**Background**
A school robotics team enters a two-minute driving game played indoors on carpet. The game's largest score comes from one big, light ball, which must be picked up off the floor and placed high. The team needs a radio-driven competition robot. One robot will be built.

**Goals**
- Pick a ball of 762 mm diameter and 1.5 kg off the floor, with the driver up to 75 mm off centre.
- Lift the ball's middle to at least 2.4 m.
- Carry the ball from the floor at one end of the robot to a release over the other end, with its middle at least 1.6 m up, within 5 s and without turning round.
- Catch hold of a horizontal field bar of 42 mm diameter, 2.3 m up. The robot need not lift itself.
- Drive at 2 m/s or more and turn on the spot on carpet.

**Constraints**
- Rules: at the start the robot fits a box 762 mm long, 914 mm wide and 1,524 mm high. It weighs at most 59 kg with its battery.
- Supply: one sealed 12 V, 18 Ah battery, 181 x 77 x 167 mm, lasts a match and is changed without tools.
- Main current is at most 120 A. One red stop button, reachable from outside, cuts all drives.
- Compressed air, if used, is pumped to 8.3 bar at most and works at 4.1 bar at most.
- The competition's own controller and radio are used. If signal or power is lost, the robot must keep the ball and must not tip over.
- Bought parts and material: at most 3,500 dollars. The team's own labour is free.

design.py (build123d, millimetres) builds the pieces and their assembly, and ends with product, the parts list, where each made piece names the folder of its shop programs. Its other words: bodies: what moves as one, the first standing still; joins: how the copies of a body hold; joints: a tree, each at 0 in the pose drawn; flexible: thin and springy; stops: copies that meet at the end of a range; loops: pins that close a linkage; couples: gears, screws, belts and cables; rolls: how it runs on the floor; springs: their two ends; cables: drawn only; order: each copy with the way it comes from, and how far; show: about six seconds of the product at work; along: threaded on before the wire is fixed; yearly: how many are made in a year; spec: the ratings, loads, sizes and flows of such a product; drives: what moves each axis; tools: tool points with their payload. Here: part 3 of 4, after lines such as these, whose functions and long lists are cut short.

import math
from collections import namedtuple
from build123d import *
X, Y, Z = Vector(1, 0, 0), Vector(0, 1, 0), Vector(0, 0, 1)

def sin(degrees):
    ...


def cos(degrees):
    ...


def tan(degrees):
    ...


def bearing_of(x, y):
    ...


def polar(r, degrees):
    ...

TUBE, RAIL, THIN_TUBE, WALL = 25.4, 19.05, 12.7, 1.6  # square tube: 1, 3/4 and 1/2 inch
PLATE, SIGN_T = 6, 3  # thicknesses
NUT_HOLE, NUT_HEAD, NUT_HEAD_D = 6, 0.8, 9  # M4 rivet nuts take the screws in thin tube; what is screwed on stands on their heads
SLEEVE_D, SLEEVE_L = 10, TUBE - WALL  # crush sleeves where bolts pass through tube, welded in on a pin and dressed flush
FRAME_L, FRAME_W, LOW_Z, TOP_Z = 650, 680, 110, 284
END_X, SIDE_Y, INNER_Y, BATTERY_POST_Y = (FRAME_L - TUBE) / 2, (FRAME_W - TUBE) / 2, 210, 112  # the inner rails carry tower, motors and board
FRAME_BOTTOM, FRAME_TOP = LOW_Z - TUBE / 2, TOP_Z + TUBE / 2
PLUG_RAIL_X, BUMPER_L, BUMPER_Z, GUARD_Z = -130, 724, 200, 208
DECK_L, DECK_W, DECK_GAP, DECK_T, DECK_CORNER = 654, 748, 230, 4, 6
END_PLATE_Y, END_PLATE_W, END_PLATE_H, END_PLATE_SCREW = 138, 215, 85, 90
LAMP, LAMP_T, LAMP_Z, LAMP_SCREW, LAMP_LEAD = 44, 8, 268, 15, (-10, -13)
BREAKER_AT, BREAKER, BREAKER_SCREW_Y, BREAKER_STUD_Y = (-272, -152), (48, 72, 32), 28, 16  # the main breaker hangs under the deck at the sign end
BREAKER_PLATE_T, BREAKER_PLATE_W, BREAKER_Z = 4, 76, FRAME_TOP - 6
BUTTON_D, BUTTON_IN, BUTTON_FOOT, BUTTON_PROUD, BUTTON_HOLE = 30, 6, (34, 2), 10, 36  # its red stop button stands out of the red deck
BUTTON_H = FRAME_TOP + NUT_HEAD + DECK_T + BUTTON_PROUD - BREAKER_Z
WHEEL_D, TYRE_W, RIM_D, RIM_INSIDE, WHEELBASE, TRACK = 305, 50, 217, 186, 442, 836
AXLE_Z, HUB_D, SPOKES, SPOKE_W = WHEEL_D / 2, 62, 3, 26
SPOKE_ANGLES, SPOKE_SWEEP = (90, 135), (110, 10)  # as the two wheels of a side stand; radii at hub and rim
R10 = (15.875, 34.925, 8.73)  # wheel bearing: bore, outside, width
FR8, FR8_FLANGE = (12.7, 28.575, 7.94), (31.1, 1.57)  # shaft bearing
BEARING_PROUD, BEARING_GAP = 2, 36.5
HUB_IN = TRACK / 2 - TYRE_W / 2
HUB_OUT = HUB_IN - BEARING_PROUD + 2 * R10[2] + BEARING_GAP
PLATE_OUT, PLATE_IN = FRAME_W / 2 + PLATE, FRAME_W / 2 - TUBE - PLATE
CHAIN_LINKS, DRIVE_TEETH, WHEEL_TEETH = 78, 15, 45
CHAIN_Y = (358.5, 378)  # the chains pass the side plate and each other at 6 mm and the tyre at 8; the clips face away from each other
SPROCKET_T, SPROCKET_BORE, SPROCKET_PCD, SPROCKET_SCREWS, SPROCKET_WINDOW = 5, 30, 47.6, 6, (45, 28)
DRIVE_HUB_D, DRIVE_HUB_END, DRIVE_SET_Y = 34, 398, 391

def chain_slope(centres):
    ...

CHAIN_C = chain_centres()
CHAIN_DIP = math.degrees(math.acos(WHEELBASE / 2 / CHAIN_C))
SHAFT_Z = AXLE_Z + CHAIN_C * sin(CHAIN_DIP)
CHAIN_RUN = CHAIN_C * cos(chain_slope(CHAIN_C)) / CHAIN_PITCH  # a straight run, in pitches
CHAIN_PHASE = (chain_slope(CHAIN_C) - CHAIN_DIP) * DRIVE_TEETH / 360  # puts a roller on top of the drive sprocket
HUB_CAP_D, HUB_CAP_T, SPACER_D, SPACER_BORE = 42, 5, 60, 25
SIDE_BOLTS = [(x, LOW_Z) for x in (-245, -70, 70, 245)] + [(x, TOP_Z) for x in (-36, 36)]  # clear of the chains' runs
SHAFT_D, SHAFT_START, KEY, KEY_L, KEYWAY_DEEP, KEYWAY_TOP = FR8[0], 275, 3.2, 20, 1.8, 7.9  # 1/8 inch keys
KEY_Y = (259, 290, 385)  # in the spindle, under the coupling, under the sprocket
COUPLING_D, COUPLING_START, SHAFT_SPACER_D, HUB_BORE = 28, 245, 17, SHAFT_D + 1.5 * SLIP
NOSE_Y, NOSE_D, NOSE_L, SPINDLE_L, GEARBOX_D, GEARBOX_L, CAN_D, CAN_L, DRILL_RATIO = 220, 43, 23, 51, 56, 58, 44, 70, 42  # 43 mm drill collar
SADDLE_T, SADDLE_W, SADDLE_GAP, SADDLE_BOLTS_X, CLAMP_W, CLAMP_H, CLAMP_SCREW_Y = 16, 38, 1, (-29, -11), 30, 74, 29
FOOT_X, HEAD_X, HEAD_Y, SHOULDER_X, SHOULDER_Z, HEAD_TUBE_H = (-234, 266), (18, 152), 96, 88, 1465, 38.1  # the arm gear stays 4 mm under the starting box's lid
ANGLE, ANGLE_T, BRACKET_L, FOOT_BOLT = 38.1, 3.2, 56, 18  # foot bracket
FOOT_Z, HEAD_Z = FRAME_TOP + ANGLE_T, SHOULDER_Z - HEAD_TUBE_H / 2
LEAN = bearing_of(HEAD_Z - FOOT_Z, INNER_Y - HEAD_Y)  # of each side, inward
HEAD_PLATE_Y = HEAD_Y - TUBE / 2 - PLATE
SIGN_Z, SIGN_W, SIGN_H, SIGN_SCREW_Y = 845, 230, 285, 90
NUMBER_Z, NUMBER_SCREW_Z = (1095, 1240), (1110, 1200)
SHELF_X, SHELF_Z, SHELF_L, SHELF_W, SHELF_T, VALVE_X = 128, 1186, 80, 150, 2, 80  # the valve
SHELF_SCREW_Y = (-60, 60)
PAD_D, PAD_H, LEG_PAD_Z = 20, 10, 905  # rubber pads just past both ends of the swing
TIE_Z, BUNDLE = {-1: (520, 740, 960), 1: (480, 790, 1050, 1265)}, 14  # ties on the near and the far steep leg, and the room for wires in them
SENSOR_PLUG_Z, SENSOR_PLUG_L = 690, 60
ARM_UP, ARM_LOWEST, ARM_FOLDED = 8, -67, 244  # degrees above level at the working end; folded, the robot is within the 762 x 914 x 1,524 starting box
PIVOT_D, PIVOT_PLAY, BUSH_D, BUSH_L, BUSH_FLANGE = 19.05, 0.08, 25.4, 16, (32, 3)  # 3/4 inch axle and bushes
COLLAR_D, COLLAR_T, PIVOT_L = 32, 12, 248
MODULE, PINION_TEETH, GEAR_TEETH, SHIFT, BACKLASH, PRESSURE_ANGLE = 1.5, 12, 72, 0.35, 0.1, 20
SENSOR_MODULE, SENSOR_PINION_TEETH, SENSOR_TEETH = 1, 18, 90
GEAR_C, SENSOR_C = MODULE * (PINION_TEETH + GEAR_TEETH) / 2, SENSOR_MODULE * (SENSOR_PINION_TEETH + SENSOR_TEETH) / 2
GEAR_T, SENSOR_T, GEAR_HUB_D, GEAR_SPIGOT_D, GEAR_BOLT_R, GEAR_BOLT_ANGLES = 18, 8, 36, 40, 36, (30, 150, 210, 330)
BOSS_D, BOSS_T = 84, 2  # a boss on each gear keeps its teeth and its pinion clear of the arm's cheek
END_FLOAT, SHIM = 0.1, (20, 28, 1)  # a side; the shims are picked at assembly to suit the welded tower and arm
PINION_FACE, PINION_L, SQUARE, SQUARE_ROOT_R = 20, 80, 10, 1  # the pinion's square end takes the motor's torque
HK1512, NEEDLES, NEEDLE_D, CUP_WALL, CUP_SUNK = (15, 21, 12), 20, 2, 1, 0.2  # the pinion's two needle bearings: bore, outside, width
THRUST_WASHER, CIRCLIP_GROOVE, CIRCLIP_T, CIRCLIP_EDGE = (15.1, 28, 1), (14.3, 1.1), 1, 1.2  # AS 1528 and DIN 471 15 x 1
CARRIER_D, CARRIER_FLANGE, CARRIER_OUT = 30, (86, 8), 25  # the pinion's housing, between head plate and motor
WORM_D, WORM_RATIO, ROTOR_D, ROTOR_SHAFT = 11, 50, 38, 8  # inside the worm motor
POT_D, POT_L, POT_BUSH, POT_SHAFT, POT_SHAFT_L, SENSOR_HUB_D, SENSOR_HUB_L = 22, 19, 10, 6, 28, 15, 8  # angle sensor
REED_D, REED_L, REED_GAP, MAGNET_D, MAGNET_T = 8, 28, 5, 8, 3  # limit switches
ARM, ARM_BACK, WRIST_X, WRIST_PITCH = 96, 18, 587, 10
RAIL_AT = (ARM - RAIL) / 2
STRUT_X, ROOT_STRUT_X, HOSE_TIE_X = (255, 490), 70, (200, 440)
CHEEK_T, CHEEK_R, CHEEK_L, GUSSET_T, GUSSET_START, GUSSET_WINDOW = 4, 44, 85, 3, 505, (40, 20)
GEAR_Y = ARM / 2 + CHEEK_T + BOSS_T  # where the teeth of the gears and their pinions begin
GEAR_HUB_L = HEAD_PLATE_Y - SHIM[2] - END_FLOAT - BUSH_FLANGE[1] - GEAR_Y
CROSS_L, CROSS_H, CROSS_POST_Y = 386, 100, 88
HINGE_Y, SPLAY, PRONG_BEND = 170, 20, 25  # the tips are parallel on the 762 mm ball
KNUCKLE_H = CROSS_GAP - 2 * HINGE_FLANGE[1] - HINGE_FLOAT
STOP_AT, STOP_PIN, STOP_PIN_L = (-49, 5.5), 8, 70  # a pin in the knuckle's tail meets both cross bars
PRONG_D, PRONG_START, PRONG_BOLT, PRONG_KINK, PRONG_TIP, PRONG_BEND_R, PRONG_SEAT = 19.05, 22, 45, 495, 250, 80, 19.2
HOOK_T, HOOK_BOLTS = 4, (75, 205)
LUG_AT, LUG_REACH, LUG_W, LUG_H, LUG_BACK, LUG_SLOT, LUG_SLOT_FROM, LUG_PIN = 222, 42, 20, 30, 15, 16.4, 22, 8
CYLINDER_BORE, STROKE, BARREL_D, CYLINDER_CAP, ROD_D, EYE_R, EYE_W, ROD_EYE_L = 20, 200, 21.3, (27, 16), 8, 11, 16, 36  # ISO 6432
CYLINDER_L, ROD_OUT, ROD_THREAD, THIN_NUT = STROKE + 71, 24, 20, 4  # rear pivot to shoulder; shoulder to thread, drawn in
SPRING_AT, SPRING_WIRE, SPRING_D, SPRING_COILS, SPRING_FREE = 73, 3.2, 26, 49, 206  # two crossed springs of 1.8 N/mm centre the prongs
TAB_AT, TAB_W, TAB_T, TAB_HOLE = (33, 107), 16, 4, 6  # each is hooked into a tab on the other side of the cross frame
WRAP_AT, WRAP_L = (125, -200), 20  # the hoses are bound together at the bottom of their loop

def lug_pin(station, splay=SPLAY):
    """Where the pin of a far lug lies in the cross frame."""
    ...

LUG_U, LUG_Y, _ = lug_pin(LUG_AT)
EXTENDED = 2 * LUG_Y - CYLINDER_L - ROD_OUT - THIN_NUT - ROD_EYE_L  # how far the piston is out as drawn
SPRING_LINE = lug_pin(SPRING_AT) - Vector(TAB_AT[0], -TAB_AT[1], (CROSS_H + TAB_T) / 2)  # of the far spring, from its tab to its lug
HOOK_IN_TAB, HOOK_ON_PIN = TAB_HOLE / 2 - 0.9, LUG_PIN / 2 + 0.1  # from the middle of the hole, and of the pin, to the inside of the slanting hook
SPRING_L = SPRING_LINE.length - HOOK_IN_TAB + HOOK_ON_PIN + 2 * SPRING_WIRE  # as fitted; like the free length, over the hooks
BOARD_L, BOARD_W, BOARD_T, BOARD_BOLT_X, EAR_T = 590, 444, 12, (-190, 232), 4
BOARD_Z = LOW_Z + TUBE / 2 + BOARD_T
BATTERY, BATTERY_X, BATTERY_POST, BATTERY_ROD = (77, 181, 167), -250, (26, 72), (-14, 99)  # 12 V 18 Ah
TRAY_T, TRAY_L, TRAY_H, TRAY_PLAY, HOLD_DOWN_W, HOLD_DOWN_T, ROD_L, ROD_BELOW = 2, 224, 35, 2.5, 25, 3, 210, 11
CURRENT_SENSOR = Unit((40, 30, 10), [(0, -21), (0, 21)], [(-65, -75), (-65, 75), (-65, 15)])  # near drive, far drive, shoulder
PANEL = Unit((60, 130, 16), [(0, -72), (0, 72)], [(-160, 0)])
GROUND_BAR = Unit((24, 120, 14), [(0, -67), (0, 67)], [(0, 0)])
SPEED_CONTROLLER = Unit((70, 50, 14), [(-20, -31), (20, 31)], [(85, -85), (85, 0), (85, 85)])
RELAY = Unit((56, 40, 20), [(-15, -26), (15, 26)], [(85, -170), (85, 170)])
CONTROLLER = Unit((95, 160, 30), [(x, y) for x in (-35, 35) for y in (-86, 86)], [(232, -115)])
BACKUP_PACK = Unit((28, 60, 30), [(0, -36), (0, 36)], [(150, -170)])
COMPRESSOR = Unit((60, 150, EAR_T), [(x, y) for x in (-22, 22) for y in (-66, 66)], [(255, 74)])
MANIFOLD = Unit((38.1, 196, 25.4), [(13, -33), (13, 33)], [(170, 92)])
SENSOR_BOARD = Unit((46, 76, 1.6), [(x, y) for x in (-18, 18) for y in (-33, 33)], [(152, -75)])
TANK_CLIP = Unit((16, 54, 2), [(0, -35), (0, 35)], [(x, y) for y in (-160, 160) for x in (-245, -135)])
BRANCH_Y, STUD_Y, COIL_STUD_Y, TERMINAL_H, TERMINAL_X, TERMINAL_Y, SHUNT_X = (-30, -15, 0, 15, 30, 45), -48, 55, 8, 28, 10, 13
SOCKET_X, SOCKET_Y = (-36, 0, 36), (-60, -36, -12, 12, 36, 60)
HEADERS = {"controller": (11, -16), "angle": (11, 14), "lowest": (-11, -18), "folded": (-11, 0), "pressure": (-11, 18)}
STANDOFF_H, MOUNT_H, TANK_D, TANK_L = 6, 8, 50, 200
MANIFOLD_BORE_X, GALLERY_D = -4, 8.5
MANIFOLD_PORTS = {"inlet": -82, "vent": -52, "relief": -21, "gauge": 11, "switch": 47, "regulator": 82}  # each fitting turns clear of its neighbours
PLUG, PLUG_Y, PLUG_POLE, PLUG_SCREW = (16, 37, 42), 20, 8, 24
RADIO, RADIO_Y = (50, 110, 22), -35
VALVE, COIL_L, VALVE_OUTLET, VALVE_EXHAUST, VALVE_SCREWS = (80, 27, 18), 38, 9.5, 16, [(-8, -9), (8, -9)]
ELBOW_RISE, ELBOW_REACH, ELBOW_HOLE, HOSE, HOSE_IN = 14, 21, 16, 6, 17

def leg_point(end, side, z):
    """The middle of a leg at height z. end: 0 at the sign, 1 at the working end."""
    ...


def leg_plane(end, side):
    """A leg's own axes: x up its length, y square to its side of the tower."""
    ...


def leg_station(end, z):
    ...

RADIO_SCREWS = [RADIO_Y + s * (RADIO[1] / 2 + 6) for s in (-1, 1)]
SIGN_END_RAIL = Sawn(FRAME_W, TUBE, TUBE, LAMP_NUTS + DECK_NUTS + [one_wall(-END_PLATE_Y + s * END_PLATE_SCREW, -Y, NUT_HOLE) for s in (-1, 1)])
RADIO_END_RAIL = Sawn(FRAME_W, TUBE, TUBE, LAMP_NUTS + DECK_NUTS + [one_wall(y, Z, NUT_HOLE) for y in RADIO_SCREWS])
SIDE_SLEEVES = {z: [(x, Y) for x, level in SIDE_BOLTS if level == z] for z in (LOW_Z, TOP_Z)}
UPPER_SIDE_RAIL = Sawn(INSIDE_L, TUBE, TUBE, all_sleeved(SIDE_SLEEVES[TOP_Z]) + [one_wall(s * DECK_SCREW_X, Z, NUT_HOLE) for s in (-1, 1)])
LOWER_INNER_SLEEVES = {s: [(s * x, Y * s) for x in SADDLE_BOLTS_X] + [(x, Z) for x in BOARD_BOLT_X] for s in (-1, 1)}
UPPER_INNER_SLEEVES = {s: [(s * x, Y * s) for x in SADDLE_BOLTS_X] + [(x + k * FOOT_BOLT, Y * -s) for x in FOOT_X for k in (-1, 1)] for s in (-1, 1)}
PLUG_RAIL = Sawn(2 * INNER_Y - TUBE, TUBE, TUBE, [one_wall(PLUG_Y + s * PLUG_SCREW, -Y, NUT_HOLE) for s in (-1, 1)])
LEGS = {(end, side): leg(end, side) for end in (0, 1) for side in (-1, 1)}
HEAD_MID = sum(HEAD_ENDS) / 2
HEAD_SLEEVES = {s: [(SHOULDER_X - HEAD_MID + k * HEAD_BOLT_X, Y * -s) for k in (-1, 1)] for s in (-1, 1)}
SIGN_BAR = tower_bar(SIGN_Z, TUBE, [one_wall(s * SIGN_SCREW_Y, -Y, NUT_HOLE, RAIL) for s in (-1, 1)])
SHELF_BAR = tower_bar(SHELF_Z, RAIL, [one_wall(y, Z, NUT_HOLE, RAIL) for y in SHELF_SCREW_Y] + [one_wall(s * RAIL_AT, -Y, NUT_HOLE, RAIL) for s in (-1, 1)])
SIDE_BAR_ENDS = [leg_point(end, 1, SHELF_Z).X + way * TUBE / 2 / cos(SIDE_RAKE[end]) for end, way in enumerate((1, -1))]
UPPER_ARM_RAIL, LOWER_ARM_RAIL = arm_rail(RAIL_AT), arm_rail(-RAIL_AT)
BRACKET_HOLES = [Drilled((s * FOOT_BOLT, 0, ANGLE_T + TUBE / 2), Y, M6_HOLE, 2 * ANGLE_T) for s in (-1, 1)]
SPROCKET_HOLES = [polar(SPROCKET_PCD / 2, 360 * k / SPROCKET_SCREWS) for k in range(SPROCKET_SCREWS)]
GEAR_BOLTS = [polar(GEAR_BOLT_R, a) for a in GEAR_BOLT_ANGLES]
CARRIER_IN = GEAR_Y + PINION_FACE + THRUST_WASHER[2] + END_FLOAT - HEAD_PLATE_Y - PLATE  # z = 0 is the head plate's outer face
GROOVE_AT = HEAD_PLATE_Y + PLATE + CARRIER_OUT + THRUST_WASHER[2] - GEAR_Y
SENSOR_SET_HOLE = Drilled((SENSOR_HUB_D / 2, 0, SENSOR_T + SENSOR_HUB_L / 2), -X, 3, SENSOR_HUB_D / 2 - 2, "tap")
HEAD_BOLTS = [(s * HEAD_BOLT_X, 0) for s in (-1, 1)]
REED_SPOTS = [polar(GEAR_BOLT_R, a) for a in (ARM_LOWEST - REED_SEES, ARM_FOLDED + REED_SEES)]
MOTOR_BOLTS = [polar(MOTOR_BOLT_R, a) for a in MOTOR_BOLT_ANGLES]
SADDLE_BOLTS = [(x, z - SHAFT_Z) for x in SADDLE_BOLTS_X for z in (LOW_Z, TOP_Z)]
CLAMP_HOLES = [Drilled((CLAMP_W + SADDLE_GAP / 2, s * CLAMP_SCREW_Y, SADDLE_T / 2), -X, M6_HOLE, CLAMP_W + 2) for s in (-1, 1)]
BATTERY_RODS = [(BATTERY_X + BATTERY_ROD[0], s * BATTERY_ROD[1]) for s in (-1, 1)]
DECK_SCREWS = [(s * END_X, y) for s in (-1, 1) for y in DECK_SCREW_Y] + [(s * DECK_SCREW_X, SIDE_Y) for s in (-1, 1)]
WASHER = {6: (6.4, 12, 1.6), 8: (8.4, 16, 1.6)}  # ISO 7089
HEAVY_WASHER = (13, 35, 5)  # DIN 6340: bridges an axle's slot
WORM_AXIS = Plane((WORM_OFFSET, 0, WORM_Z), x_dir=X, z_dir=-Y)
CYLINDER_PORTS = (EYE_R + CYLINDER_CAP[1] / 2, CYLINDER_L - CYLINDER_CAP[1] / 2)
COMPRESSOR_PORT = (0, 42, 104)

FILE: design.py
# Where every copy stands
PLACES = {}


def at(piece, *places):
    """Notes further copies of a piece, and gives their names."""
    known = PLACES.setdefault(piece, [])
    known += places
    return [f"{piece}-{k + 1}" for k in range(len(known) - len(places), len(known))]


def place_of(copy):
    piece, number = copy.rsplit("-", 1)
    return PLACES[piece][int(number) - 1]


def facing(point, z_dir, x_dir=None):
    return Location(Plane(point, x_dir=x_dir or (Y if abs(Vector(z_dir).X) > 0.9 else X), z_dir=z_dir))


def outward(x, y, z, turn=0):
    """On the far side: z points out along the axles, x is turned up from level."""
    return facing((x, y, z), Y, Vector(cos(turn), 0, sin(turn)))


def point(place, x=0, y=0, z=0):
    return (place * Pos(x, y, z)).position


def way(place, direction=Z):
    return point(place, *direction) - place.position


FLIP = Rot(180, 0, 0)
Bolts = namedtuple("Bolts", "screws washers nuts")


def bolts(d, length, heads, grip, washer=False):
    """Button-head screws with lock nuts, through a stack of that grip."""
    backs = [head * Pos(Z=-grip) * FLIP for head in heads]
    washers = at(f"Washer M{d}", *backs) if washer else []
    return Bolts(at(f"Screw M{d}x{length}", *heads), washers, at(f"Lock nut M{d}", *[back * Pos(Z=WASHER[d][2] if washer else 0) for back in backs]))


def tapping(*heads, size="3.5x13"):
    return at(f"Tapping screw {size}", *heads)


def m4(*heads, length=16):
    return at(f"Screw M4x{length}", *heads)


# Steps of assembly
def put(copies, direction, travel):
    return [{"put": copies, "from": tuple(Vector(direction)), "travel": travel}]


def each(copies, direction, travel):
    return [step for copy in copies for step in put([copy], direction, travel)]


def led(copies, *moves):
    """The moves lead from the place outward."""
    return [{"put": copies, "path": [tuple(move) for move in moves]}]


def along_own(copies, travel, *onward):
    """Each copy comes along its own z; those that come the same way share a step."""
    ways = {}
    for copy in copies:
        ways.setdefault(tuple(round(v, 6) for v in way(place_of(copy))), []).append(copy)
    return [step for own, some in ways.items() for step in (led(some, Vector(own) * travel, *onward) if onward else put(some, own, travel))]


def bolt_on(fixing, travel=55, screws_on=(), nuts_on=()):
    return along_own(fixing.screws, travel, *screws_on) + along_own(fixing.washers, 18, *nuts_on) + along_own(fixing.nuts, 18, *nuts_on)


def group(name, steps, *moves):
    """Built aside, then brought in."""
    return [{"group": name, "steps": steps}] + led(["@" + name], *moves)


def sleeves(rail, spots):
    inside = at("Crush sleeve", *[place_of(rail) * facing(X * x + side * (TUBE / 2 - SLEEVE_L), side) for x, side in spots])
    joins.extend(touching([rail], inside, "weld"))
    return along_own(inside, 30)


def rivet_nuts(tubes):
    """Sets one in each of the holes that the tubes have for them."""
    steps = []
    for copy, piece in tubes:
        nuts = at("Rivet nut", *[place_of(copy) * facing(hole.at, -hole.along) for hole in piece.holes if hole.d == NUT_HOLE])
        joins.extend(touching([copy], nuts, "crimp"))
        steps += along_own(nuts, 15)
    return steps


def touching(firsts, seconds, how):
    return [[a, b, how] for a in firsts for b in seconds]


bodies, joins, joints, couples, drives = {"frame": []}, [], [], [], []


def hinge(name, on, place, copies, axis=Z, **more):
    bodies[name] = copies
    joints.append({"name": name, "type": "hinge", "on": on, "moves": name, "at": tuple(place.position), "axis": tuple(way(place, axis)), **more})


# Base frame, TIG welded
SIGNS = (-1, 1)
CROSSWISE, UPRIGHT = Rot(0, 0, 90), Rot(0, -90, 0)
lower_ends = at("Lower end rail", *[Pos(s * END_X, 0, LOW_Z) * CROSSWISE for s in SIGNS])
lower_sides, upper_sides = [at(piece, *[Pos(0, s * SIDE_Y, z) * Rot(Z=90 - 90 * s) for s in SIGNS])
    for piece, z in (("Lower side rail", LOW_Z), ("Upper side rail", TOP_Z))]
lower_inners, upper_inners = [at(f"Near {level} inner rail", Pos(0, -INNER_Y, z)) + at(f"Far {level} inner rail", Pos(0, INNER_Y, z))
    for level, z in (("lower", LOW_Z), ("upper", TOP_Z))]
lower_longs, upper_longs = lower_sides + lower_inners, upper_sides + upper_inners
sign_posts = at("Post", *[Pos(-END_X, s * y, (LOW_Z + TOP_Z) / 2) * UPRIGHT for y in (BATTERY_POST_Y, INNER_Y, SIDE_Y) for s in SIGNS])
radio_posts = at("Post", *[Pos(END_X, s * y, (LOW_Z + TOP_Z) / 2) * UPRIGHT for y in (INNER_Y, SIDE_Y) for s in SIGNS])
upper_ends = at("Sign end rail", Pos(-END_X, 0, TOP_Z) * Rot(0, 0, -90)) + at("Radio end rail", Pos(END_X, 0, TOP_Z) * CROSSWISE)
plug_rail = at("Plug rail", Pos(PLUG_RAIL_X, 0, TOP_Z) * CROSSWISE)
bumper = at("Bumper bar", Pos(-(FRAME_L + RAIL) / 2, 0, BUMPER_Z) * CROSSWISE)
guard = at("Guard bar", Pos((FRAME_L + THIN_TUBE) / 2, 0, GUARD_Z) * CROSSWISE)
breaker = Pos(*BREAKER_AT, BREAKER_Z)
breaker_plate = at("Breaker plate", breaker)
joins += touching(upper_ends[:1], breaker_plate, "weld")
joins += touching(lower_ends, lower_longs, "weld") + touching(upper_ends, upper_longs, "weld") + touching(plug_rail, upper_inners, "weld")
joins += touching([lower_ends[0], upper_ends[0], *bumper], sign_posts, "weld") + touching([lower_ends[1], upper_ends[1]], radio_posts, "weld") + touching(guard,
    radio_posts[:2], "weld")
order = put(lower_ends[:1], Z, 40) + put(lower_longs, Z, 40) + put(lower_ends[1:], X, 40) + put(sign_posts + radio_posts, Z, 40) + put(upper_ends, Z,
    40) + put(upper_longs, Z, 40)
order += put(plug_rail + breaker_plate, Z, 40) + put(bumper, -X, 40) + put(guard, X, 40)
for k, s in enumerate(SIGNS):
    order += sleeves(lower_sides[k], SIDE_SLEEVES[LOW_Z]) + sleeves(upper_sides[k], SIDE_SLEEVES[TOP_Z])
    order += sleeves(lower_inners[k], LOWER_INNER_SLEEVES[s]) + sleeves(upper_inners[k], UPPER_INNER_SLEEVES[s])
order += rivet_nuts(zip(upper_ends + upper_sides + plug_rail, (SIGN_END_RAIL, RADIO_END_RAIL, UPPER_SIDE_RAIL, UPPER_SIDE_RAIL, PLUG_RAIL)))


# Electronics board and air supply, filled on the bench and slid in from the side
def spot(unit, x=0, y=0, z=0, k=0):
    return Vector(unit.spots[k][0] + x, unit.spots[k][1] + y, BOARD_Z + z)


def stood(piece, unit, z=0):
    return at(piece, *[Pos(x, y, BOARD_Z + z) for x, y in unit.spots])


def ears(unit, z):
    return [Pos(x + dx, y + dy, BOARD_Z + z) for x, y in unit.spots for dx, dy in unit.ears]


def on_manifold(port, turn=0):
    return Pos(spot(MANIFOLD, MANIFOLD_BORE_X, MANIFOLD_PORTS[port], MANIFOLD.size[2])) * Rot(Z=turn)


board = at("Electronics board", Pos(Z=BOARD_Z - BOARD_T))
CASED = {"Current sensor": CURRENT_SENSOR, "Breaker panel": PANEL, "Ground bar": GROUND_BAR, "Speed controller": SPEED_CONTROLLER, "Relay module": RELAY,
    "Robot controller": CONTROLLER, "Backup pack": BACKUP_PACK}
cases = [copy for piece, unit in CASED.items() for copy in stood(piece, unit)]
tanks = at("Air tank", *[facing(((TANK_CLIP.spots[0][0] + TANK_CLIP.spots[1][0] - TANK_L) / 2, y, BOARD_Z + TANK_D / 2), X) for _, y in TANK_CLIP.spots[::2]])
clips = stood("Tank clip", TANK_CLIP)
tank_elbows = at("Elbow", *[facing(point(place_of(tank), z=TANK_L), X, Z) for tank in tanks])
manifold_elbows = at("Elbow", *[facing(spot(MANIFOLD, MANIFOLD_BORE_X, s * MANIFOLD.size[1] / 2, MANIFOLD.size[2] / 2), Y * s, Z) for s in SIGNS])
inlet_elbow = at("Elbow", on_manifold("inlet"))
compressor_elbow = at("Elbow", Pos(spot(COMPRESSOR, *COMPRESSOR_PORT[:2], COMPRESSOR_PORT[2] + MOUNT_H)) * Rot(Z=-90))
regulator_elbow = at("Elbow", facing(point(on_manifold("regulator"), -15, 0, 21), -X, Z))
fittings = at("Vent valve", on_manifold("vent")) + at("Pressure gauge", on_manifold("gauge", 180)) + at("Regulator", on_manifold("regulator"))
fittings += at("Pressure switch", on_manifold("switch")) + at("Relief valve", on_manifold("relief"))
working_gauge = at("Pressure gauge", facing(point(on_manifold("regulator"), 15, 0, 21), X, Y))
steps = put(board, Z, 20) + put(cases + tanks, Z, 60) + put(clips, Z,
    60) + along_own(tapping(*[head for unit in [*CASED.values(), TANK_CLIP] for head in ears(unit, EAR_T)]), 20) + along_own(tank_elbows, 10)
steps += put(at("Board spacer", *ears(SENSOR_BOARD, 0)), Z, 20) + put(stood("Sensor board", SENSOR_BOARD, STANDOFF_H), Z,
    40) + along_own(tapping(*ears(SENSOR_BOARD, STANDOFF_H + SENSOR_BOARD.size[2]), size="2.9x16"), 20)
steps += group("air manifold", put(stood("Air manifold", MANIFOLD), Z, 20) + each(fittings, Z, 10) + along_own(working_gauge, 10)
    + along_own(manifold_elbows + inlet_elbow + regulator_elbow, 10), Z * 120)
steps += along_own(tapping(*ears(MANIFOLD, MANIFOLD.size[2]), size="3.5x35"), 40)
steps += put(at("Rubber mount", *ears(COMPRESSOR, 0)), Z, 20) + put(stood("Compressor", COMPRESSOR, MOUNT_H), Z,
    120) + along_own(tapping(*ears(COMPRESSOR, MOUNT_H + EAR_T), size="3.5x22"), 25) + along_own(compressor_elbow, 10)
joins += touching(tanks[:1], clips[:2], "clamp") + touching(tanks[1:], clips[2:], "clamp")
order += group("electronics", steps, Y * (FRAME_W + BOARD_W) / 2)
for s in SIGNS:
    order += bolt_on(bolts(6, 50, [Pos(x, s * INNER_Y, FRAME_BOTTOM) * FLIP for x in BOARD_BOLT_X], TUBE + BOARD_T, washer=True), nuts_on=[Y * s * 160])

# Drive: the near side is the far side turned half round
SIDES = {"near": Rot(Z=180), "far": Rot(Z=0)}
KEY_TOP = SHAFT_D / 2 - KEYWAY_DEEP + KEY
GAP_ANGLE = 90 + chain_slope(CHAIN_C) - CHAIN_DIP + (CHAIN_RUN - CHAIN_PHASE) * 360 / WHEEL_TEETH  # a tooth gap of the wheel at +x
motors, wheels = {}, []

for name, side in SIDES.items():
    out = way(side, Y)

    def on_shaft(y):
        return side * outward(0, y, SHAFT_Z, 90)

    def set_on_key(y, length):
        return on_shaft(y) * facing((KEY_TOP + length, 0, 0), X)

    plates = at("Side plate", side * facing((0, PLATE_IN + PLATE, 0), -Y), side * facing((0, PLATE_OUT - PLATE, 0), Y, -X))
    seats = [on_shaft(PLATE_IN - FR8_FLANGE[1] + FR8[2]) * FLIP, on_shaft(PLATE_OUT + FR8_FLANGE[1] - FR8[2])]
    outers, inners = at("Shaft bearing outer ring", *seats), at("Shaft bearing inner ring", *seats)
    housing = at("Bearing housing", on_shaft(PLATE_IN + PLATE))
    shaft, spacer = at("Sprocket shaft", on_shaft(SHAFT_START)), at("Shaft spacer", on_shaft(PLATE_OUT + FR8_FLANGE[1]))
    keys = at("Key", *[on_shaft(y) for y in KEY_Y])
    sprocket, coupling = at("Drive sprocket", on_shaft(CHAIN_Y[0] - SPROCKET_T / 2)), at("Coupling", on_shaft(COUPLING_START))
    set_screws = at("Set screw M5x6", *[set_on_key(y, 6) for y in (*KEY_Y[:2], DRIVE_SET_Y)])
    mount = side * facing((0, INNER_Y + TUBE / 2 + SADDLE_T, SHAFT_Z), -Y)
    saddle, clamp = at("Motor saddle", mount), at("Motor clamp", mount)
    motors[name] = side * outward(0, NOSE_Y, SHAFT_Z)
    gearbox, can, armature, spindle = at("Drill gearbox", motors[name]), at("Drill motor can", motors[name]), at("Drill armature", motors[name]), at("Drill spindle",
        on_shaft(NOSE_Y))
    grommet = at("Grommet", side * outward(-LAMP_LEAD[0], PLATE_IN, LAMP_Z + LAMP_LEAD[1]))
    joins += touching(plates[:1], grommet, "snap")
    steps = put(housing, out, 20) + put([outers[0], inners[0]], -out, 12) + put(shaft, out, 80) + put([outers[1], inners[1]], out, 65)
    order += put(plates[:1], Z, 210) + put(grommet, out, 12) + group(f"{name} shaft", steps, out * 80) + put(plates[1:], out, 65)
    order += bolt_on(bolts(6, 50, [side * outward(x, PLATE_OUT, z) for x, z in SIDE_BOLTS], PLATE_OUT - PLATE_IN, washer=True))
    order += put(spacer, out, 55) + put(keys[1:], Z, 10)
    order += put(sprocket, out, 45) + led(coupling, out * -150, Z * 150) + put(saddle, Z, 210)
    for pair, clear in ((SADDLE_BOLTS[::2], [Z * -40]), (SADDLE_BOLTS[1::2], [Z * 40])):
        order += bolt_on(bolts(6, 55, [mount * Pos(x, y, SADDLE_T + TUBE) for x, y in pair], SADDLE_T + TUBE, washer=True), 60, clear, clear)
    order += group(f"{name} gearmotor", put(gearbox + can + armature + spindle, Z, 20) + put(keys[:1], Z, 10), out * -90, Z * 160)
    order += put(clamp, way(side, X), 40) + along_own(at("Cap screw M6x45", *[mount * facing(hole.at, X) for hole in CLAMP_HOLES]), 50) + along_own(set_screws, 12)
    joins += touching(housing, outers, "press") + touching(shaft, inners, "press") + touching(saddle + clamp, gearbox, "clamp")
    hinge(f"{name} drive", "frame", Pos(on_shaft(0).position), shaft + spacer + keys + sprocket + coupling + set_screws + spindle + inners, Y)
    hinge(f"{name} armature", "frame", Pos(on_shaft(0).position), armature, Y)
    couples.append({"follows": f"{name} armature", "drive": f"{name} drive", "ratio": DRILL_RATIO, "between": armature + spindle, "unit": True})
    drives.append({"joint": f"{name} rear wheel", "by": can + armature, "rated": 11, "peak": 21, "speed": 900, "brake": False})
    for end, chain_y, spoke, (spacer_name, screw) in zip((1, -1), CHAIN_Y, SPOKE_ANGLES, (("Long sprocket spacer", 50), ("Short sprocket spacer", 30))):
        gap = GAP_ANGLE if end > 0 else 180 - GAP_ANGLE
        turn = gap + 360 / WHEEL_TEETH * round((spoke - gap) * WHEEL_TEETH / 360)

        def on_axle(y):
            return side * outward(end * WHEELBASE / 2, y, AXLE_Z, turn)

        wheel = f"{name} {'front' if way(side, X).X * end > 0 else 'rear'} wheel"
        axle, sleeve = at("Axle", on_axle(PLATE_OUT)), at("Axle sleeve", on_axle(PLATE_IN + PLATE))
        centre, tyre = at("Wheel centre", on_axle(TRACK / 2)), at("Tyre", on_axle(TRACK / 2))
        seats = [on_axle(HUB_IN - BEARING_PROUD), on_axle(HUB_OUT - R10[2])]
        wheel_outers, wheel_inners = at("Wheel bearing outer ring", *seats), at("Wheel bearing inner ring", *seats)
        between = at("Bearing spacer", seats[0] * Pos(Z=R10[2]))
        carrier, toothed = at(spacer_name, on_axle(chain_y + SPROCKET_T / 2)), at("Wheel sprocket", on_axle(chain_y - SPROCKET_T / 2))
        screws = at(f"Screw M5x{screw}", *[on_axle(chain_y - SPROCKET_T / 2) * Pos(*hole) * FLIP for hole in SPROCKET_HOLES])
        lying = side * facing((0, chain_y, SHAFT_Z), Y * -end, Vector(end * cos(CHAIN_DIP), 0, -sin(CHAIN_DIP)))
        chain = at("Roller chain", lying)
        order += put(sleeve, Z, 50) + put(axle, out, 70)
        order += along_own(at("Heavy washer", on_axle(PLATE_IN) * FLIP), 30) + along_own(at("Lock nut M12", on_axle(PLATE_IN - HEAVY_WASHER[2]) * FLIP), 25)
        steps = put(centre + tyre, out, 20) + put([wheel_outers[0], wheel_inners[0]], -out, 15) + put(between, out, 55) + put([wheel_outers[1], wheel_inners[1]], out, 15)
        order += group(wheel, steps + put(carrier, -out, 20) + put(toothed, -out, 20) + along_own(screws, 55), out * 100)
        order += along_own(at("Hub cap", on_axle(HUB_OUT)), 15) + along_own(at("Screw M8x16", on_axle(HUB_OUT + HUB_CAP_T)), 20)
        order.append({"put": chain, "in_place": "wound"})  # closed by its connecting link and set before the axle's nut is tightened
        joins += touching(centre, wheel_outers, "press")
        hinge(wheel, "frame", Pos(on_axle(TRACK / 2).position), centre + tyre + wheel_outers + carrier + toothed + screws, Y)
        if "rear" in wheel:
            couples.append({"follows": f"{name} drive", "drive": wheel, "between": sprocket + toothed, "belt": chain[0]})
        else:
            couples.append({"follows": wheel, "drive": f"{name} drive", "between": toothed + sprocket, "belt": chain[0]})
        wheels.append([wheel, tyre[0]])

# Battery holder, plug and lamps
tray = Pos(BATTERY_X, 0, BOARD_Z)
BATTERY_TOP = BOARD_Z + TRAY_T + BATTERY[2]


def on_rods(z):
    return [Pos(x, y, z) for x, y in BATTERY_RODS]


order += put(at("Battery tray", tray), Z, 180) + put(at("Battery rod", *on_rods(BOARD_Z - BOARD_T - ROD_BELOW + ROD_L)), Z, 200)
order += along_own(at("Washer M6", *[p * FLIP for p in on_rods(BOARD_Z - BOARD_T)]),
    18) + along_own(at("Lock nut M6", *[p * FLIP for p in on_rods(BOARD_Z - BOARD_T - WASHER[6][2])]), 18)
order += put(at("Lock nut M6", *on_rods(BOARD_Z + TRAY_T)), Z, 200)
plug = facing((PLUG_RAIL_X + TUBE / 2 + NUT_HEAD, PLUG_Y, TOP_Z + TUBE / 4), X)
order += along_own(at("Robot plug", plug), 20) + along_own(m4(*[plug * Pos(s * PLUG_SCREW, -TUBE / 4, EAR_T) for s in SIGNS]), 20)
END_FACE, TOP_FACE = FRAME_L / 2 + NUT_HEAD, FRAME_TOP + NUT_HEAD
lamps = [Rot(Z=turn) * facing((0, -out, LAMP_Z), -Y) for turn, out in ((0, PLATE_OUT), (90, END_FACE), (180, PLATE_OUT), (270, END_FACE))]
side_screws, end_screws = [[lamp * Pos(s * LAMP_SCREW, TOP_Z - LAMP_Z, LAMP_T) for lamp in pair for s in SIGNS] for pair in (lamps[::2], lamps[1::2])]
order += along_own(at("Team lamp", *lamps), 20) + along_own(tapping(*side_screws) + m4(*end_screws, length=20), 25)
end_plate = facing((-END_FACE, END_PLATE_Y, TOP_Z), -X, -Y)
order += along_own(at("End number plate", end_plate), 20) + along_own(m4(*[end_plate * Pos(s * END_PLATE_SCREW, 0, SIGN_T) for s in SIGNS]), 20)

# Tower, TIG welded and bolted to the inner rails
LEG_NAMES = {(0, -1): "Near sign leg", (0, 1): "Far sign leg", (1, -1): "Near steep leg", (1, 1): "Far steep leg"}
legs = {key: at(piece, Location(leg_plane(*key)))[0] for key, piece in LEG_NAMES.items()}
feet = {(end, s): at("Foot bracket", facing((FOOT_X[end], s * (INNER_Y - TUBE / 2 - ANGLE_T), FOOT_Z), -Z, X * -s))[0] for end, s in legs}
head_tubes = {s: at(piece, Pos(HEAD_MID, s * HEAD_Y, SHOULDER_Z))[0] for s, piece in zip(SIGNS, ("Near head tube", "Far head tube"))}
bars = at("Sign bar", Pos(leg_point(0, 1, SIGN_Z).X, 0, SIGN_Z) * CROSSWISE) + at("Shelf bar", Pos(SHELF_X, 0, SHELF_Z) * CROSSWISE)
side_bars = {s: at("Side bar", Pos(sum(SIDE_BAR_ENDS) / 2, s * leg_point(0, 1, SHELF_Z).Y, SHELF_Z) * Rot(X=s * LEAN))[0] for s in SIGNS}
joins += [[copy, other, "weld"] for (end, s), copy in legs.items() for other in (feet[end, s], head_tubes[s], side_bars[s])]
joins += touching(bars[:1], [legs[0, s] for s in SIGNS], "weld") + touching(bars[1:], side_bars.values(), "weld")
steps = put([head_tubes[-1]], Z, 40) + put([legs[0, -1], legs[1, -1]], -Z, 40) + put([side_bars[-1]], way(place_of(side_bars[-1]), Y), 40) + put(bars, Y, 40)
steps += put([legs[0, 1], legs[1, 1]], Y, 40) + put([side_bars[1]], way(place_of(side_bars[1]), Y), 40) + put([head_tubes[1]], Z, 40) + put(list(feet.values()), -Z, 40)
order += group("tower", steps + [step for s in SIGNS for step in sleeves(head_tubes[s], HEAD_SLEEVES[s])], Z * 160)
order += bolt_on(bolts(6, 40, [place_of(foot) * facing(hole.at, -Y) for foot in feet.values() for hole in BRACKET_HOLES], ANGLE_T + TUBE, washer=True), 150, [Z * 80])
order += rivet_nuts([*[(copy, LEGS[key]) for key, copy in legs.items()], *zip(bars, (SIGN_BAR, SHELF_BAR))])

# The main breaker comes up under its plate; both its studs have boots
breaker_case, stud_boots = at("Main breaker", breaker), at("Terminal boot", *[breaker * Pos(0, s * BREAKER_STUD_Y, -BREAKER[2]) * FLIP for s in SIGNS])
joins += touching(breaker_case, stud_boots, "press")
order += group("main breaker", put(breaker_case + at("Stop button", breaker), Z, 20) + put(stud_boots, -Z, 20), Z * -(BUTTON_H + 3), Vector(85, 15, 0), Z * 120)
order += along_own(m4(*[breaker * Pos(0, s * BREAKER_SCREW_Y, BREAKER_PLATE_T) for s in SIGNS]), 20)

shelf = Pos(SHELF_X, 0, SHELF_Z + RAIL / 2 + NUT_HEAD)
valve = shelf * Pos(VALVE_X - SHELF_X, 0, SHELF_T) * CROSSWISE
pads = [facing((SHELF_X + RAIL / 2 + NUT_HEAD, s * RAIL_AT, SHELF_Z), X) for s in SIGNS]
pads += [place_of(legs[0, s]) * Pos(leg_station(0, LEG_PAD_Z), 0, TUBE / 2 + NUT_HEAD) for s in SIGNS]
outlet_elbows = at("Elbow", *[valve * facing((s * VALVE_OUTLET, VALVE[1] / 2, VALVE[2] / 2), Y, Z) for s in SIGNS])
supply_elbow = at("Elbow", valve * facing((0, -VALVE[1] / 2, VALVE[2] / 2), -Y, -Z))
silencers = at("Silencer", *[valve * facing((s * VALVE_EXHAUST, -VALVE[1] / 2, VALVE[2] / 2), -Y, Z) for s in SIGNS])
order += along_own(at("Valve shelf", shelf), 20) + along_own(at("Stop pad", *pads),
    20) + along_own(m4(*[pad * Pos(Z=EAR_T) for pad in pads], *[shelf * Pos(0, y, SHELF_T) for y in SHELF_SCREW_Y]), 30)
coils = [valve, valve * Rot(Z=180)]
order += group("valve", put(at("Valve body", valve) + at("Valve coil", *coils), Z, 20) + along_own(outlet_elbows + supply_elbow, 10) + along_own(silencers, 10), Z * 50)
order += along_own(at("Cap screw M3x25", *[valve * Pos(*screw, VALVE[2]) for screw in VALVE_SCREWS]), 30)
order += along_own(at("Lock nut M3", *[valve * Pos(*screw, -SHELF_T) * FLIP for screw in VALVE_SCREWS]), 10)

# Shoulder: drive on the near head plate, sensors on the far one
SHOULDER = Pos(SHOULDER_X, 0, SHOULDER_Z)
ARM_AT = SHOULDER * Rot(0, -ARM_UP, 0)


def on_shoulder(s, y, below=0, turn=0):
    return SHOULDER * facing((0, s * y, -below), Y * s, Vector(cos(turn), 0, sin(turn)))


def pinion_turn(teeth, pinion_teeth):
    """Puts a gap of the pinion at the gear's lowest tooth."""
    return 90 - ((ARM_UP + 90) % (360 / teeth)) * teeth / pinion_teeth + 180 / pinion_teeth


def head_bolts(s):
    """Their low heads lie toward the gears."""
    return bolt_on(bolts(6, 45, [on_shoulder(s, HEAD_PLATE_Y) * Pos(*p) * FLIP for p in HEAD_BOLTS], TUBE + PLATE, washer=True))


sensor_turn, drive_turn = pinion_turn(SENSOR_TEETH, SENSOR_PINION_TEETH), pinion_turn(GEAR_TEETH, PINION_TEETH)
sensor_plate = SHOULDER * facing((0, HEAD_PLATE_Y + PLATE, 0), -Y)
pot, pot_shaft = at("Potentiometer", sensor_plate * Pos(0, -SENSOR_C)), at("Potentiometer shaft", sensor_plate * Pos(0, -SENSOR_C) * Rot(Z=sensor_turn))
sensor_pinion = at("Sensor pinion", on_shoulder(1, GEAR_Y, SENSOR_C, sensor_turn))
sensor_set = at("Set screw M3x5", place_of(sensor_pinion[0]) * facing((POT_SHAFT / 2 - 0.5 + 5, 0, SENSOR_SET_HOLE.at[2]), X))
reeds = at("Reed switch", *[sensor_plate * Pos(*p) * FLIP for p in REED_SPOTS])
reed_nuts = at("Thin nut M8", *map(place_of, reeds))
steps = put(at("Sensor head plate", sensor_plate), Y, 20) + put(pot + pot_shaft, Y, 40) + along_own(at("Panel nut M10", sensor_plate * Pos(0, -SENSOR_C, PLATE)), 30)
order += group("sensor plate", steps + put(sensor_pinion, -Y, 25) + along_own(sensor_set, 10) + along_own(reeds, 25) + along_own(reed_nuts, 20), Y * -45,
    Z * 130) + head_bolts(1)

motor_plate = SHOULDER * facing((0, -HEAD_PLATE_Y - PLATE, 0), Y, -X)
worm = motor_plate * Pos(0, -GEAR_C, -CARRIER_FLANGE[1])
on_pinion, on_carrier = on_shoulder(-1, GEAR_Y, GEAR_C, drive_turn), on_shoulder(-1, HEAD_PLATE_Y + PLATE, GEAR_C)
pinion, pinion_housing = at("Shoulder pinion", on_pinion), at("Pinion housing", on_carrier)
seats = [on_carrier * Pos(Z=CARRIER_IN + CUP_SUNK + HK1512[2]) * FLIP, on_carrier * Pos(Z=CARRIER_OUT - CUP_SUNK - HK1512[2])]
cups, needles = at("Needle bearing cup", *seats), at("Needle bearing needles", *seats)
thrust_washers = at("Thrust washer", on_pinion * Pos(Z=PINION_FACE), on_carrier * Pos(Z=CARRIER_OUT))
circlip = at("Circlip", on_pinion * Pos(Z=GROOVE_AT + CIRCLIP_GROOVE[1] - CIRCLIP_T))
worm_housing, worm_can, worm_armature = at("Worm motor housing", worm), at("Worm motor can", worm), at("Worm motor armature", worm)
worm_shaft, worm_plug = at("Worm motor shaft", worm * Rot(Z=-drive_turn)), at("Worm motor plug", worm)
steps = put(pinion_housing, Y, 20) + put([cups[0], needles[0]], Y, 15) + put([cups[1], needles[1]], -Y, 15)
steps += group("pinion", put(pinion, Y, 20) + put(thrust_washers[:1], -Y, PINION_L), Y * PINION_L) + put(thrust_washers[1:], -Y, 30) + put(circlip, -Y, 30)
steps += put(at("Motor head plate", motor_plate), Y, 35) + put(worm_housing + worm_can + worm_armature + worm_shaft + worm_plug, -Y, 50)
steps += along_own(at("Screw M6x25", *[worm * Pos(x, y, CARRIER_FLANGE[1] + PLATE) for x, y in MOTOR_BOLTS]), 30)
order += group("shoulder drive", steps, Y * 96, Z * 250) + head_bolts(-1)
joins += touching(pinion_housing, cups, "press") + touching(pinion, circlip, "snap")

# Arm, TIG welded on a mandrel through both cheeks
GRIP = ARM_AT * Pos(WRIST_X, 0, 0) * Rot(0, -WRIST_PITCH, 0) * Pos(TUBE / 2, 0, 0)
rails = {(s, z): at(piece, ARM_AT * Pos(size.length / 2 - ARM_BACK, s * RAIL_AT, z * RAIL_AT))[0]
    for z, piece, size in ((1, "Upper arm rail", UPPER_ARM_RAIL), (-1, "Lower arm rail", LOWER_ARM_RAIL)) for s in SIGNS}
uprights = {s: at("Arm strut", *[ARM_AT * Pos(x, s * RAIL_AT, 0) * UPRIGHT * Rot(X=90) for x in STRUT_X]) for s in SIGNS}
levels = {z: at("Arm strut", *[ARM_AT * Pos(x, 0, z * RAIL_AT) * CROSSWISE for x in (ROOT_STRUT_X, *STRUT_X)]) for z in SIGNS}
cheeks = {s: at("Arm cheek", ARM_AT * facing((0, s * ARM / 2, 0), Y * s))[0] for s in SIGNS}
gussets = {s: at("Wrist gusset", ARM_AT * facing((WRIST_X, s * (ARM + GUSSET_T) / 2 + GUSSET_T / 2, 0), -Y))[0] for s in SIGNS}
cross_bars = {z: at("Cross bar", GRIP * Pos(Z=z * (CROSS_H - TUBE) / 2) * CROSSWISE)[0] for z in SIGNS}
cross_posts = at("Cross post", *[GRIP * Pos(0, s * y, 0) * UPRIGHT * Rot(X=90) for y in (RAIL_AT, CROSS_POST_Y) for s in SIGNS])
joins += [[rail, other, "weld"] for (s, z), rail in rails.items() for other in (*uprights[s], *levels[z], cheeks[s], gussets[s], cross_bars[z])]
tabs = {z: at("Spring tab", GRIP * Rot(X=90 - 90 * z) * Pos(0, -TAB_AT[1], CROSS_H / 2))[0] for z in SIGNS}
joins += [[cross_bars[z], tabs[z], "weld"] for z in SIGNS]
bar_plugs = {(z, s): at("Square plug", GRIP * facing((0, s * CROSS_L / 2, z * (CROSS_H - TUBE) / 2), Y * s))[0] for z in SIGNS for s in SIGNS}
joins += touching(cross_bars.values(), [*cross_posts, *gussets.values()], "weld") + [[cross_bars[z], copy, "press"] for (z, _), copy in bar_plugs.items()]
ARM_X, ARM_Z, GRIP_X, GRIP_Z = way(ARM_AT, X), way(ARM_AT), way(GRIP, X), way(GRIP)
steps = put([rails[-1, -1]], ARM_Z, 30) + put(levels[-1], Y, 30) + put([rails[1, -1]], Y, 30) + put(uprights[-1] + uprights[1], ARM_Z, 30) + put([rails[-1, 1]], ARM_Z,
    30) + put(levels[1], ARM_Z, 30) + put([rails[1, 1]], ARM_Z, 30)
steps += group("cross frame", put([cross_bars[-1]], GRIP_Z, 30) + put(cross_posts, GRIP_Z, 30) + put([cross_bars[1]], GRIP_Z, 30) + along_own(list(tabs.values()), 10),
    GRIP_X * 40)
gears = {s: at(piece, ARM_AT * facing((0, s * GEAR_Y, 0), Y * s))[0] for s, piece in ((-1, "Arm gear"), (1, "Sensor gear"))}
magnet = at("Magnet", place_of(gears[1]) * Pos(GEAR_BOLT_R, 0, SENSOR_T - MAGNET_T))
arm = [*rails.values(), *uprights[-1], *uprights[1], *levels[-1], *levels[1], *cheeks.values(), *gussets.values(), *cross_bars.values(), *cross_posts,
    *tabs.values(), *bar_plugs.values(), *gears.values(), *magnet]
steps += [step for s in SIGNS for step in put([cheeks[s], gussets[s]], Y * s, 20)] + along_own(list(bar_plugs.values()), 20)
for s, width, length in ((-1, GEAR_T, 35), (1, SENSOR_T, 25)):
    bush = at("Shoulder bush", place_of(gears[s]) * Pos(Z=GEAR_HUB_L))
    fixing = bolts(6, length, [place_of(gears[s]) * Pos(*p, width) for p in GEAR_BOLTS], width + BOSS_T + CHEEK_T)
    steps += put([gears[s]], Y * s, 20) + along_own(bush, 20) + bolt_on(fixing, 40, nuts_on=[ARM_X * -100])
    joins.append([gears[s], bush[0], "press"])
    arm += bush + fixing.screws + fixing.nuts
joins.append([gears[1], magnet[0], "glue"])
order += group("arm", steps + along_own(magnet, 10), Z * 130) + put(at("Shim", *[on_shoulder(s, HEAD_PLATE_Y - SHIM[2]) for s in SIGNS]), Z, 60)
order += put(at("Shoulder axle", on_shoulder(1, 0)), Y, PIVOT_L)
collars = [on_shoulder(s, HEAD_Y + TUBE / 2, 0, 90) for s in SIGNS]
order += along_own(at("Collar", *collars), 20) + along_own(at("Set screw M6x6",
    *[collar * facing(((PIVOT_D - PIVOT_PLAY) / 2 + 6, 0, COLLAR_T / 2), X) for collar in collars]), 10)

# Prongs and grip cylinder
prongs, knuckles, stop_pins = {}, {}, {}
for s, name in zip(SIGNS, SIDES):
    root = GRIP * Pos(0, s * HINGE_Y, 0) * Rot(Z=s * SPLAY)
    handed, tip = root * Rot(X=90 - 90 * s), root * Pos(PRONG_KINK, 0, 0) * Rot(Z=-s * PRONG_BEND)
    knuckles[s], stop_pins[s] = at("Knuckle", handed), at("Stop pin", handed * Pos(*STOP_AT, STOP_PIN_L / 2))
    bushes = at("Hinge bush", root * Pos(Z=KNUCKLE_H / 2), root * FLIP * Pos(Z=KNUCKLE_H / 2))
    prong, lugs = at("Prong", handed), at("Cylinder lug", *[handed * Pos(x, 0, 0) for x in (LUG_AT, SPRING_AT)])
    hook, cap = at("Hook", tip * facing((0, s * (PRONG_D + HOOK_T) / 2 + HOOK_T / 2, 0), -Y)), at("Tube plug", tip * facing((PRONG_TIP, 0, 0), X))
    fixings = [bolts(5, 40, [root * Pos(x, 0, LUG_H / 2) for x in (LUG_AT, SPRING_AT)], LUG_H), bolts(5, 35, [root * Pos(PRONG_BOLT, 0, TUBE / 2)], TUBE),
        bolts(5, 30, [tip * facing((x, -s * PRONG_D / 2, 0), Y * -s) for x in HOOK_BOLTS], PRONG_D + HOOK_T)]
    steps = put(knuckles[s], GRIP_Z, 20) + along_own(bushes, 12)
    steps += group(f"{name} prong tube", put(prong, GRIP_Z, 20) + each(lugs, -way(root, X), LUG_AT) + bolt_on(fixings[0], 45) + put(hook, Y * s, 20)
        + bolt_on(fixings[2], 40) + along_own(cap, 15), way(root, X) * 50)
    order += group(f"{name} prong", steps + bolt_on(fixings[1], 40), GRIP_X * 80)
    under = GRIP * Pos(0, s * HINGE_Y, -CROSS_H / 2) * FLIP
    pivot = Bolts(at("Shoulder screw 10x100", GRIP * Pos(0, s * HINGE_Y, CROSS_H / 2)), at("Washer M8", under), at("Lock nut M8", under * Pos(Z=WASHER[8][2])))
    order += bolt_on(pivot, 120) + put(stop_pins[s], GRIP_Z, 90)
    arm += pivot.screws + pivot.washers + pivot.nuts
    joins += touching(knuckles[s], bushes + stop_pins[s], "press") + touching(prong, cap, "press")
    prongs[s] = knuckles[s] + stop_pins[s] + bushes + prong + lugs + hook + cap + [copy for fixing in fixings for copy in fixing.screws + fixing.nuts]

barrel = GRIP * facing((LUG_U, -LUG_Y, 0), Y, -Z)
cylinder, piston = at("Cylinder body", barrel), at("Piston rod", barrel * Pos(Z=EXTENDED))
rod_nut, rod_eye = at("Thin nut M8", barrel * Pos(Z=2 * LUG_Y - ROD_EYE_L - THIN_NUT)), at("Rod eye", barrel * Pos(Z=2 * LUG_Y))
cylinder_elbows = at("Elbow", *[barrel * facing((0, CYLINDER_CAP[0] / 2, z), Y) for z in CYLINDER_PORTS])
order += group("grip cylinder", put(cylinder + piston, Y, 20) + put(rod_nut, Y, 25) + put(rod_eye, Y, 25) + along_own(cylinder_elbows, 10), GRIP_X * 60)
springs = []
for s, name in zip(SIGNS, SIDES):
    handed, line = GRIP * Rot(X=90 - 90 * s), SPRING_LINE.normalized()
    stretched = handed * facing(lug_pin(SPRING_AT) + line * (HOOK_ON_PIN + SPRING_WIRE - SPRING_L), line, line.cross(Z))
    spring = at("Centring spring", stretched)
    springs.append({"copy": spring[0], "from": ["shoulder", tuple(stretched.position)], "to": [f"{name} prong", tuple(point(stretched, z=SPRING_L))]})
    order += put(spring, GRIP_X, 40)
    arm += spring
    for u, y, _ in (lug_pin(LUG_AT), lug_pin(SPRING_AT)):
        under = GRIP * Pos(u, s * y, -LUG_H / 2) * FLIP
        pivot = Bolts(at("Shoulder screw 8x30", GRIP * Pos(u, s * y, LUG_H / 2)), at("Washer M6", under), at("Lock nut M6", under * Pos(Z=WASHER[6][2])))
        order += bolt_on(pivot, 45)
        prongs[s] += pivot.screws + pivot.washers + pivot.nuts

# Each prong is stopped outward by its pin; inward it is held back through the cylinder by the other's, and at the last its spring's lug meets a cross post.
STOP_TURN = math.degrees(math.acos((TUBE + STOP_PIN) / 2 / math.hypot(*STOP_AT))) + bearing_of(-STOP_AT[0], STOP_AT[1])
LUG_R, LUG_LAG = math.hypot(LUG_AT, LUG_REACH), bearing_of(LUG_AT, LUG_REACH)
FAR_LUG = Vector(*polar(LUG_R, STOP_TURN - LUG_LAG)) + Y * 2 * HINGE_Y  # from the near hinge, with the far prong at its stop
SWING_OUT = STOP_TURN - SPLAY
SWING_IN = bearing_of(FAR_LUG.X, FAR_LUG.Y) - math.degrees(math.acos((LUG_R**2 + FAR_LUG.length**2 - 4 * LUG_Y**2) / (2 * LUG_R * FAR_LUG.length))) - LUG_LAG + SPLAY


def gripping(grip):
    """The joints with the piston moved so far, and the prongs where their springs hold them: evenly about the middle."""
    return {"grip": grip, "near prong": SPLAY - LUG_LAG - math.degrees(math.asin((LUG_Y + grip / 2 - HINGE_Y) / LUG_R))}


hinge("shoulder", "frame", SHOULDER, arm, -Y, range=[ARM_LOWEST - ARM_UP, ARM_FOLDED - ARM_UP])
hinge("shoulder pinion", "frame", SHOULDER * Pos(Z=-GEAR_C), pinion + thrust_washers[:1] + circlip + needles + worm_shaft, -Y)
hinge("shoulder armature", "frame", worm * Location(WORM_AXIS), worm_armature)
hinge("sensor pinion", "frame", SHOULDER * Pos(Z=-SENSOR_C), sensor_pinion + sensor_set + pot_shaft, -Y)
# The cylinder sets the gap between the prongs and the two springs set their middle: the pair yields sideways to a ball or a goal and comes back.
# They centre it with 24 N m a radian; the ball held overhead topples it with 15
hinge("near prong", "shoulder", GRIP * Pos(0, -HINGE_Y, 0), prongs[-1], range=[-SWING_OUT, SWING_IN])
hinge("far prong", "shoulder", GRIP * Pos(0, HINGE_Y, 0), prongs[1], range=[-SWING_IN, SWING_OUT])
hinge("cylinder", "near prong", GRIP * Pos(LUG_U, -LUG_Y, 0), cylinder + cylinder_elbows)
bodies["piston"] = piston + rod_nut + rod_eye
joints.append({"name": "grip", "type": "slide", "on": "cylinder", "moves": "piston", "at": tuple(barrel.position), "axis": tuple(Y),
    "range": [-EXTENDED, STROKE - EXTENDED]})
couples.append({"follows": "shoulder pinion", "drive": "shoulder", "ratio": -GEAR_TEETH / PINION_TEETH, "between": [pinion[0], gears[-1]]})
couples.append({"follows": "shoulder armature", "drive": "shoulder pinion", "ratio": WORM_RATIO, "between": worm_armature + worm_shaft, "unit": True})
couples.append({"follows": "sensor pinion", "drive": "shoulder", "ratio": -SENSOR_TEETH / SENSOR_PINION_TEETH, "between": [sensor_pinion[0], gears[1]]})
# 75 rpm, 35 N m at stall and 8 N m for a whole match, through 6:1 at 95 %; the worm holds the arm
drives.append({"joint": "shoulder", "by": worm_can + worm_armature, "rated": 45, "peak": 200, "speed": 75, "brake": False})
# 20 mm bore at 4.1 bar, pulling and pushing; the exhaust throttles set its speed. At the ball the prongs close to 410 mm and open to 1,000 mm.
# Cylinder (24 N m a hinge) and springs (16) pinch the ball with 62 N a side; it opens with 26 N m against the springs' 18
drives.append({"joint": "grip", "by": cylinder + piston, "rated": 108, "peak": 129, "speed": 200, "brake": False})

# Deck, signs and cable ties
for deck, s in zip(at("Button deck", Pos(Z=TOP_FACE + DECK_T) * FLIP) + at("Deck", Pos(Z=TOP_FACE)), SIGNS):
    order += led([deck], Z * (DECK_T + BUTTON_PROUD + 2), Y * s * 160)
order += along_own(m4(*[Pos(x, s * y, TOP_FACE + DECK_T) for s in SIGNS for x, y in DECK_SCREWS]), 20)
sign = facing((leg_point(0, 1, SIGN_Z).X + RAIL / 2 + NUT_HEAD, 0, SIGN_Z), X)
order += along_own(at("Team sign", sign), 20) + along_own(m4(*[sign * Pos(s * SIGN_SCREW_Y, 0, SIGN_T) for s in SIGNS]), 20)
for s in SIGNS:
    normal = Vector(0, s * cos(LEAN), sin(LEAN))
    face = Vector(0, s * leg_point(0, 1, NUMBER_Z[0]).Y, NUMBER_Z[0]) + normal * (TUBE / 2 + NUT_HEAD + SIGN_T * (s > 0))
    order += put(at("Tower number plate", facing(face, normal * -s)), normal, 20)
    order += along_own(m4(*[facing(leg_point(end, s, z) + normal * (TUBE / 2 + NUT_HEAD + SIGN_T), normal) for end in (0, 1) for z in NUMBER_SCREW_Z]), 20)


def on_steep_leg(s, z, lane=0, out=0):
    """Power and air run up the inner face of the near leg, the sensors' leads up the outer face of the far one."""
    return place_of(legs[1, s]) * facing((leg_station(1, z), lane, -s * out), X, Z * -s)

on_plug = on_steep_leg(1, SENSOR_PLUG_Z, out=(TUBE + BUNDLE) / 2)
sensor_plugs = at("Sensor plug", on_plug, on_plug * FLIP)
order += each(sensor_plugs, X, 30)
ties = at("Cable tie", on_steep_leg(1, SENSOR_PLUG_Z))
joins += touching([legs[1, 1], *sensor_plugs], ties, "tie")
for s in SIGNS:
    leg_ties = at("Cable tie", *[on_steep_leg(s, z) for z in TIE_Z[s]])
    hose_ties = at("Hose tie", *[ARM_AT * facing((x, s * RAIL_AT, -RAIL_AT), X * -s, Y * -s) for x in HOSE_TIE_X])
    joins += touching([legs[1, s]], leg_ties, "tie") + touching([rails[s, -1]], hose_ties, "tie")
    bodies["shoulder"] += hose_ties
    ties += leg_ties + hose_ties
wrap = at("Hose wrap", GRIP * facing((WRAP_AT[0], 0, WRAP_AT[1]), X))
bodies["shoulder"] += wrap
order += [{"put": ties, "in_place": "tied"}, {"put": wrap, "in_place": "wound"}]


# Radio and battery go in last, between the halves of the deck
radio = Pos(END_X, RADIO_Y, TOP_FACE)
order += put(at("Radio modem", radio), Z, 20) + along_own(m4(*[Pos(END_X, y, TOP_FACE + EAR_T) for y in RADIO_SCREWS]), 20)
battery, boots = at("Battery", tray * Pos(Z=TRAY_T)), at("Terminal boot", *[Pos(BATTERY_X + BATTERY_POST[0], s * BATTERY_POST[1], BATTERY_TOP) for s in SIGNS])
joins += touching(battery, boots, "press")
order += put(battery, Z, 200) + put(boots, Z, 20) + put(at("Battery hold-down", Pos(BATTERY_X + BATTERY_ROD[0], 0, BATTERY_TOP)), Z, 30)
order += put(at("Wave washer M6", *on_rods(BATTERY_TOP + HOLD_DOWN_T)), Z,
    30) + put(at("Wing nut M6", *[p * CROSSWISE for p in on_rods(BATTERY_TOP + HOLD_DOWN_T + 0.5)]), Z, 30)
order += put(at("Battery plug", plug), Z, 120)  # this half stays on the battery's leads

# Wires and hoses
MAIN, HEAVY, LIGHT, FINE, SIGNAL = 8, 4.5, 3.2, 1.6, 2.5  # over the insulation: 6, 10, 14 and 24 AWG, and three cores of 24 AWG
RED, BLACK, GREY, AIR = "red rubber", "black rubber", "grey rubber", "#dcdc96 plastic"


Corner = namedtuple("Corner", "at body radius", defaults=("frame", 0))


def cable(d, finish, corners, radius=0):
    """Through corners (plain points lie on the frame), each rounded to over three diameters."""
    corners = [corner if isinstance(corner, Corner) else Corner(corner) for corner in corners]
    ways = [(q.at - p.at).normalized() for p, q in zip(corners, corners[1:])]
    through = [(corners[0].body, corners[0].at, ways[0])]
    for corner, before, after in zip(corners[1:], ways, ways[1:]):
        back = (corner.radius or radius or 3.3 * d) * tan(before.get_angle(after) / 2)
        through += [(corner.body, corner.at - before * back, before), (corner.body, corner.at + after * back, after)]
    through.append((corners[-1].body, corners[-1].at, ways[-1]))
    return {"d": d, "finish": finish, "through": [[body, tuple(p), tuple(heading)] for body, p, heading in through]}


def over(z, start, *spots):
    """Straight up from a terminal, and on at one height."""
    return [start] + [Vector(x, y, z) for x, y in [(start.X, start.Y), *spots]]


def arch(z, start, end, *spots):
    """From one upright terminal to another."""
    return over(z, start, *spots, (end.X, end.Y)) + [end]


def terminal(unit, x, y, k=0):
    return spot(unit, x, y, unit.size[2] + TERMINAL_H, k)


def socket(column, row):
    return terminal(CONTROLLER, SOCKET_X[column], SOCKET_Y[row])


def header(name):
    return spot(SENSOR_BOARD, *HEADERS[name], STANDOFF_H + SENSOR_BOARD.size[2])


def mouth(elbow, out=-HOSE_IN):
    """A point on the axis of an elbow's hose: where it ends inside, or so far out of the collar."""
    return point(place_of(elbow), ELBOW_REACH + out, 0, ELBOW_RISE)


def up_the_tower(z, start, lane, row, leaves, *spots):
    """Out of the gap between the halves of the deck, and up inside the ties on the near steep leg."""
    x, y = 238 - 18 * row, 26 - DECK_GAP / 2 + 1.4 * lane
    tied = [on_steep_leg(-1, height, lane, TUBE / 2 + 3.5 + 7 * row).position for height in (TIE_Z[-1][0] - 40, leaves)]
    return over(z, start, *spots, (x, y)) + [Vector(x, y, FRAME_TOP + 20)] + tied


def branch(k):
    """The breaker's terminal and the ground stud of a branch."""
    return terminal(PANEL, 20, BRANCH_Y[k]), terminal(GROUND_BAR, 0, BRANCH_Y[k])


def speed(k, i, j):
    return terminal(SPEED_CONTROLLER, i * TERMINAL_X, j * TERMINAL_Y, k)


def shunt(k, i, j=0):
    return terminal(CURRENT_SENSOR, i * SHUNT_X, j * TERMINAL_Y, k)


def relay(k, i, j):
    return terminal(RELAY, i * 2 * TERMINAL_Y, j * TERMINAL_Y, k)


def pole(s, end):
    """Where a lead enters the pair of plugs: the battery's on top (end 1), the robot's below."""
    return point(plug, s * PLUG_POLE, end * PLUG[2], PLUG[0] / 2)
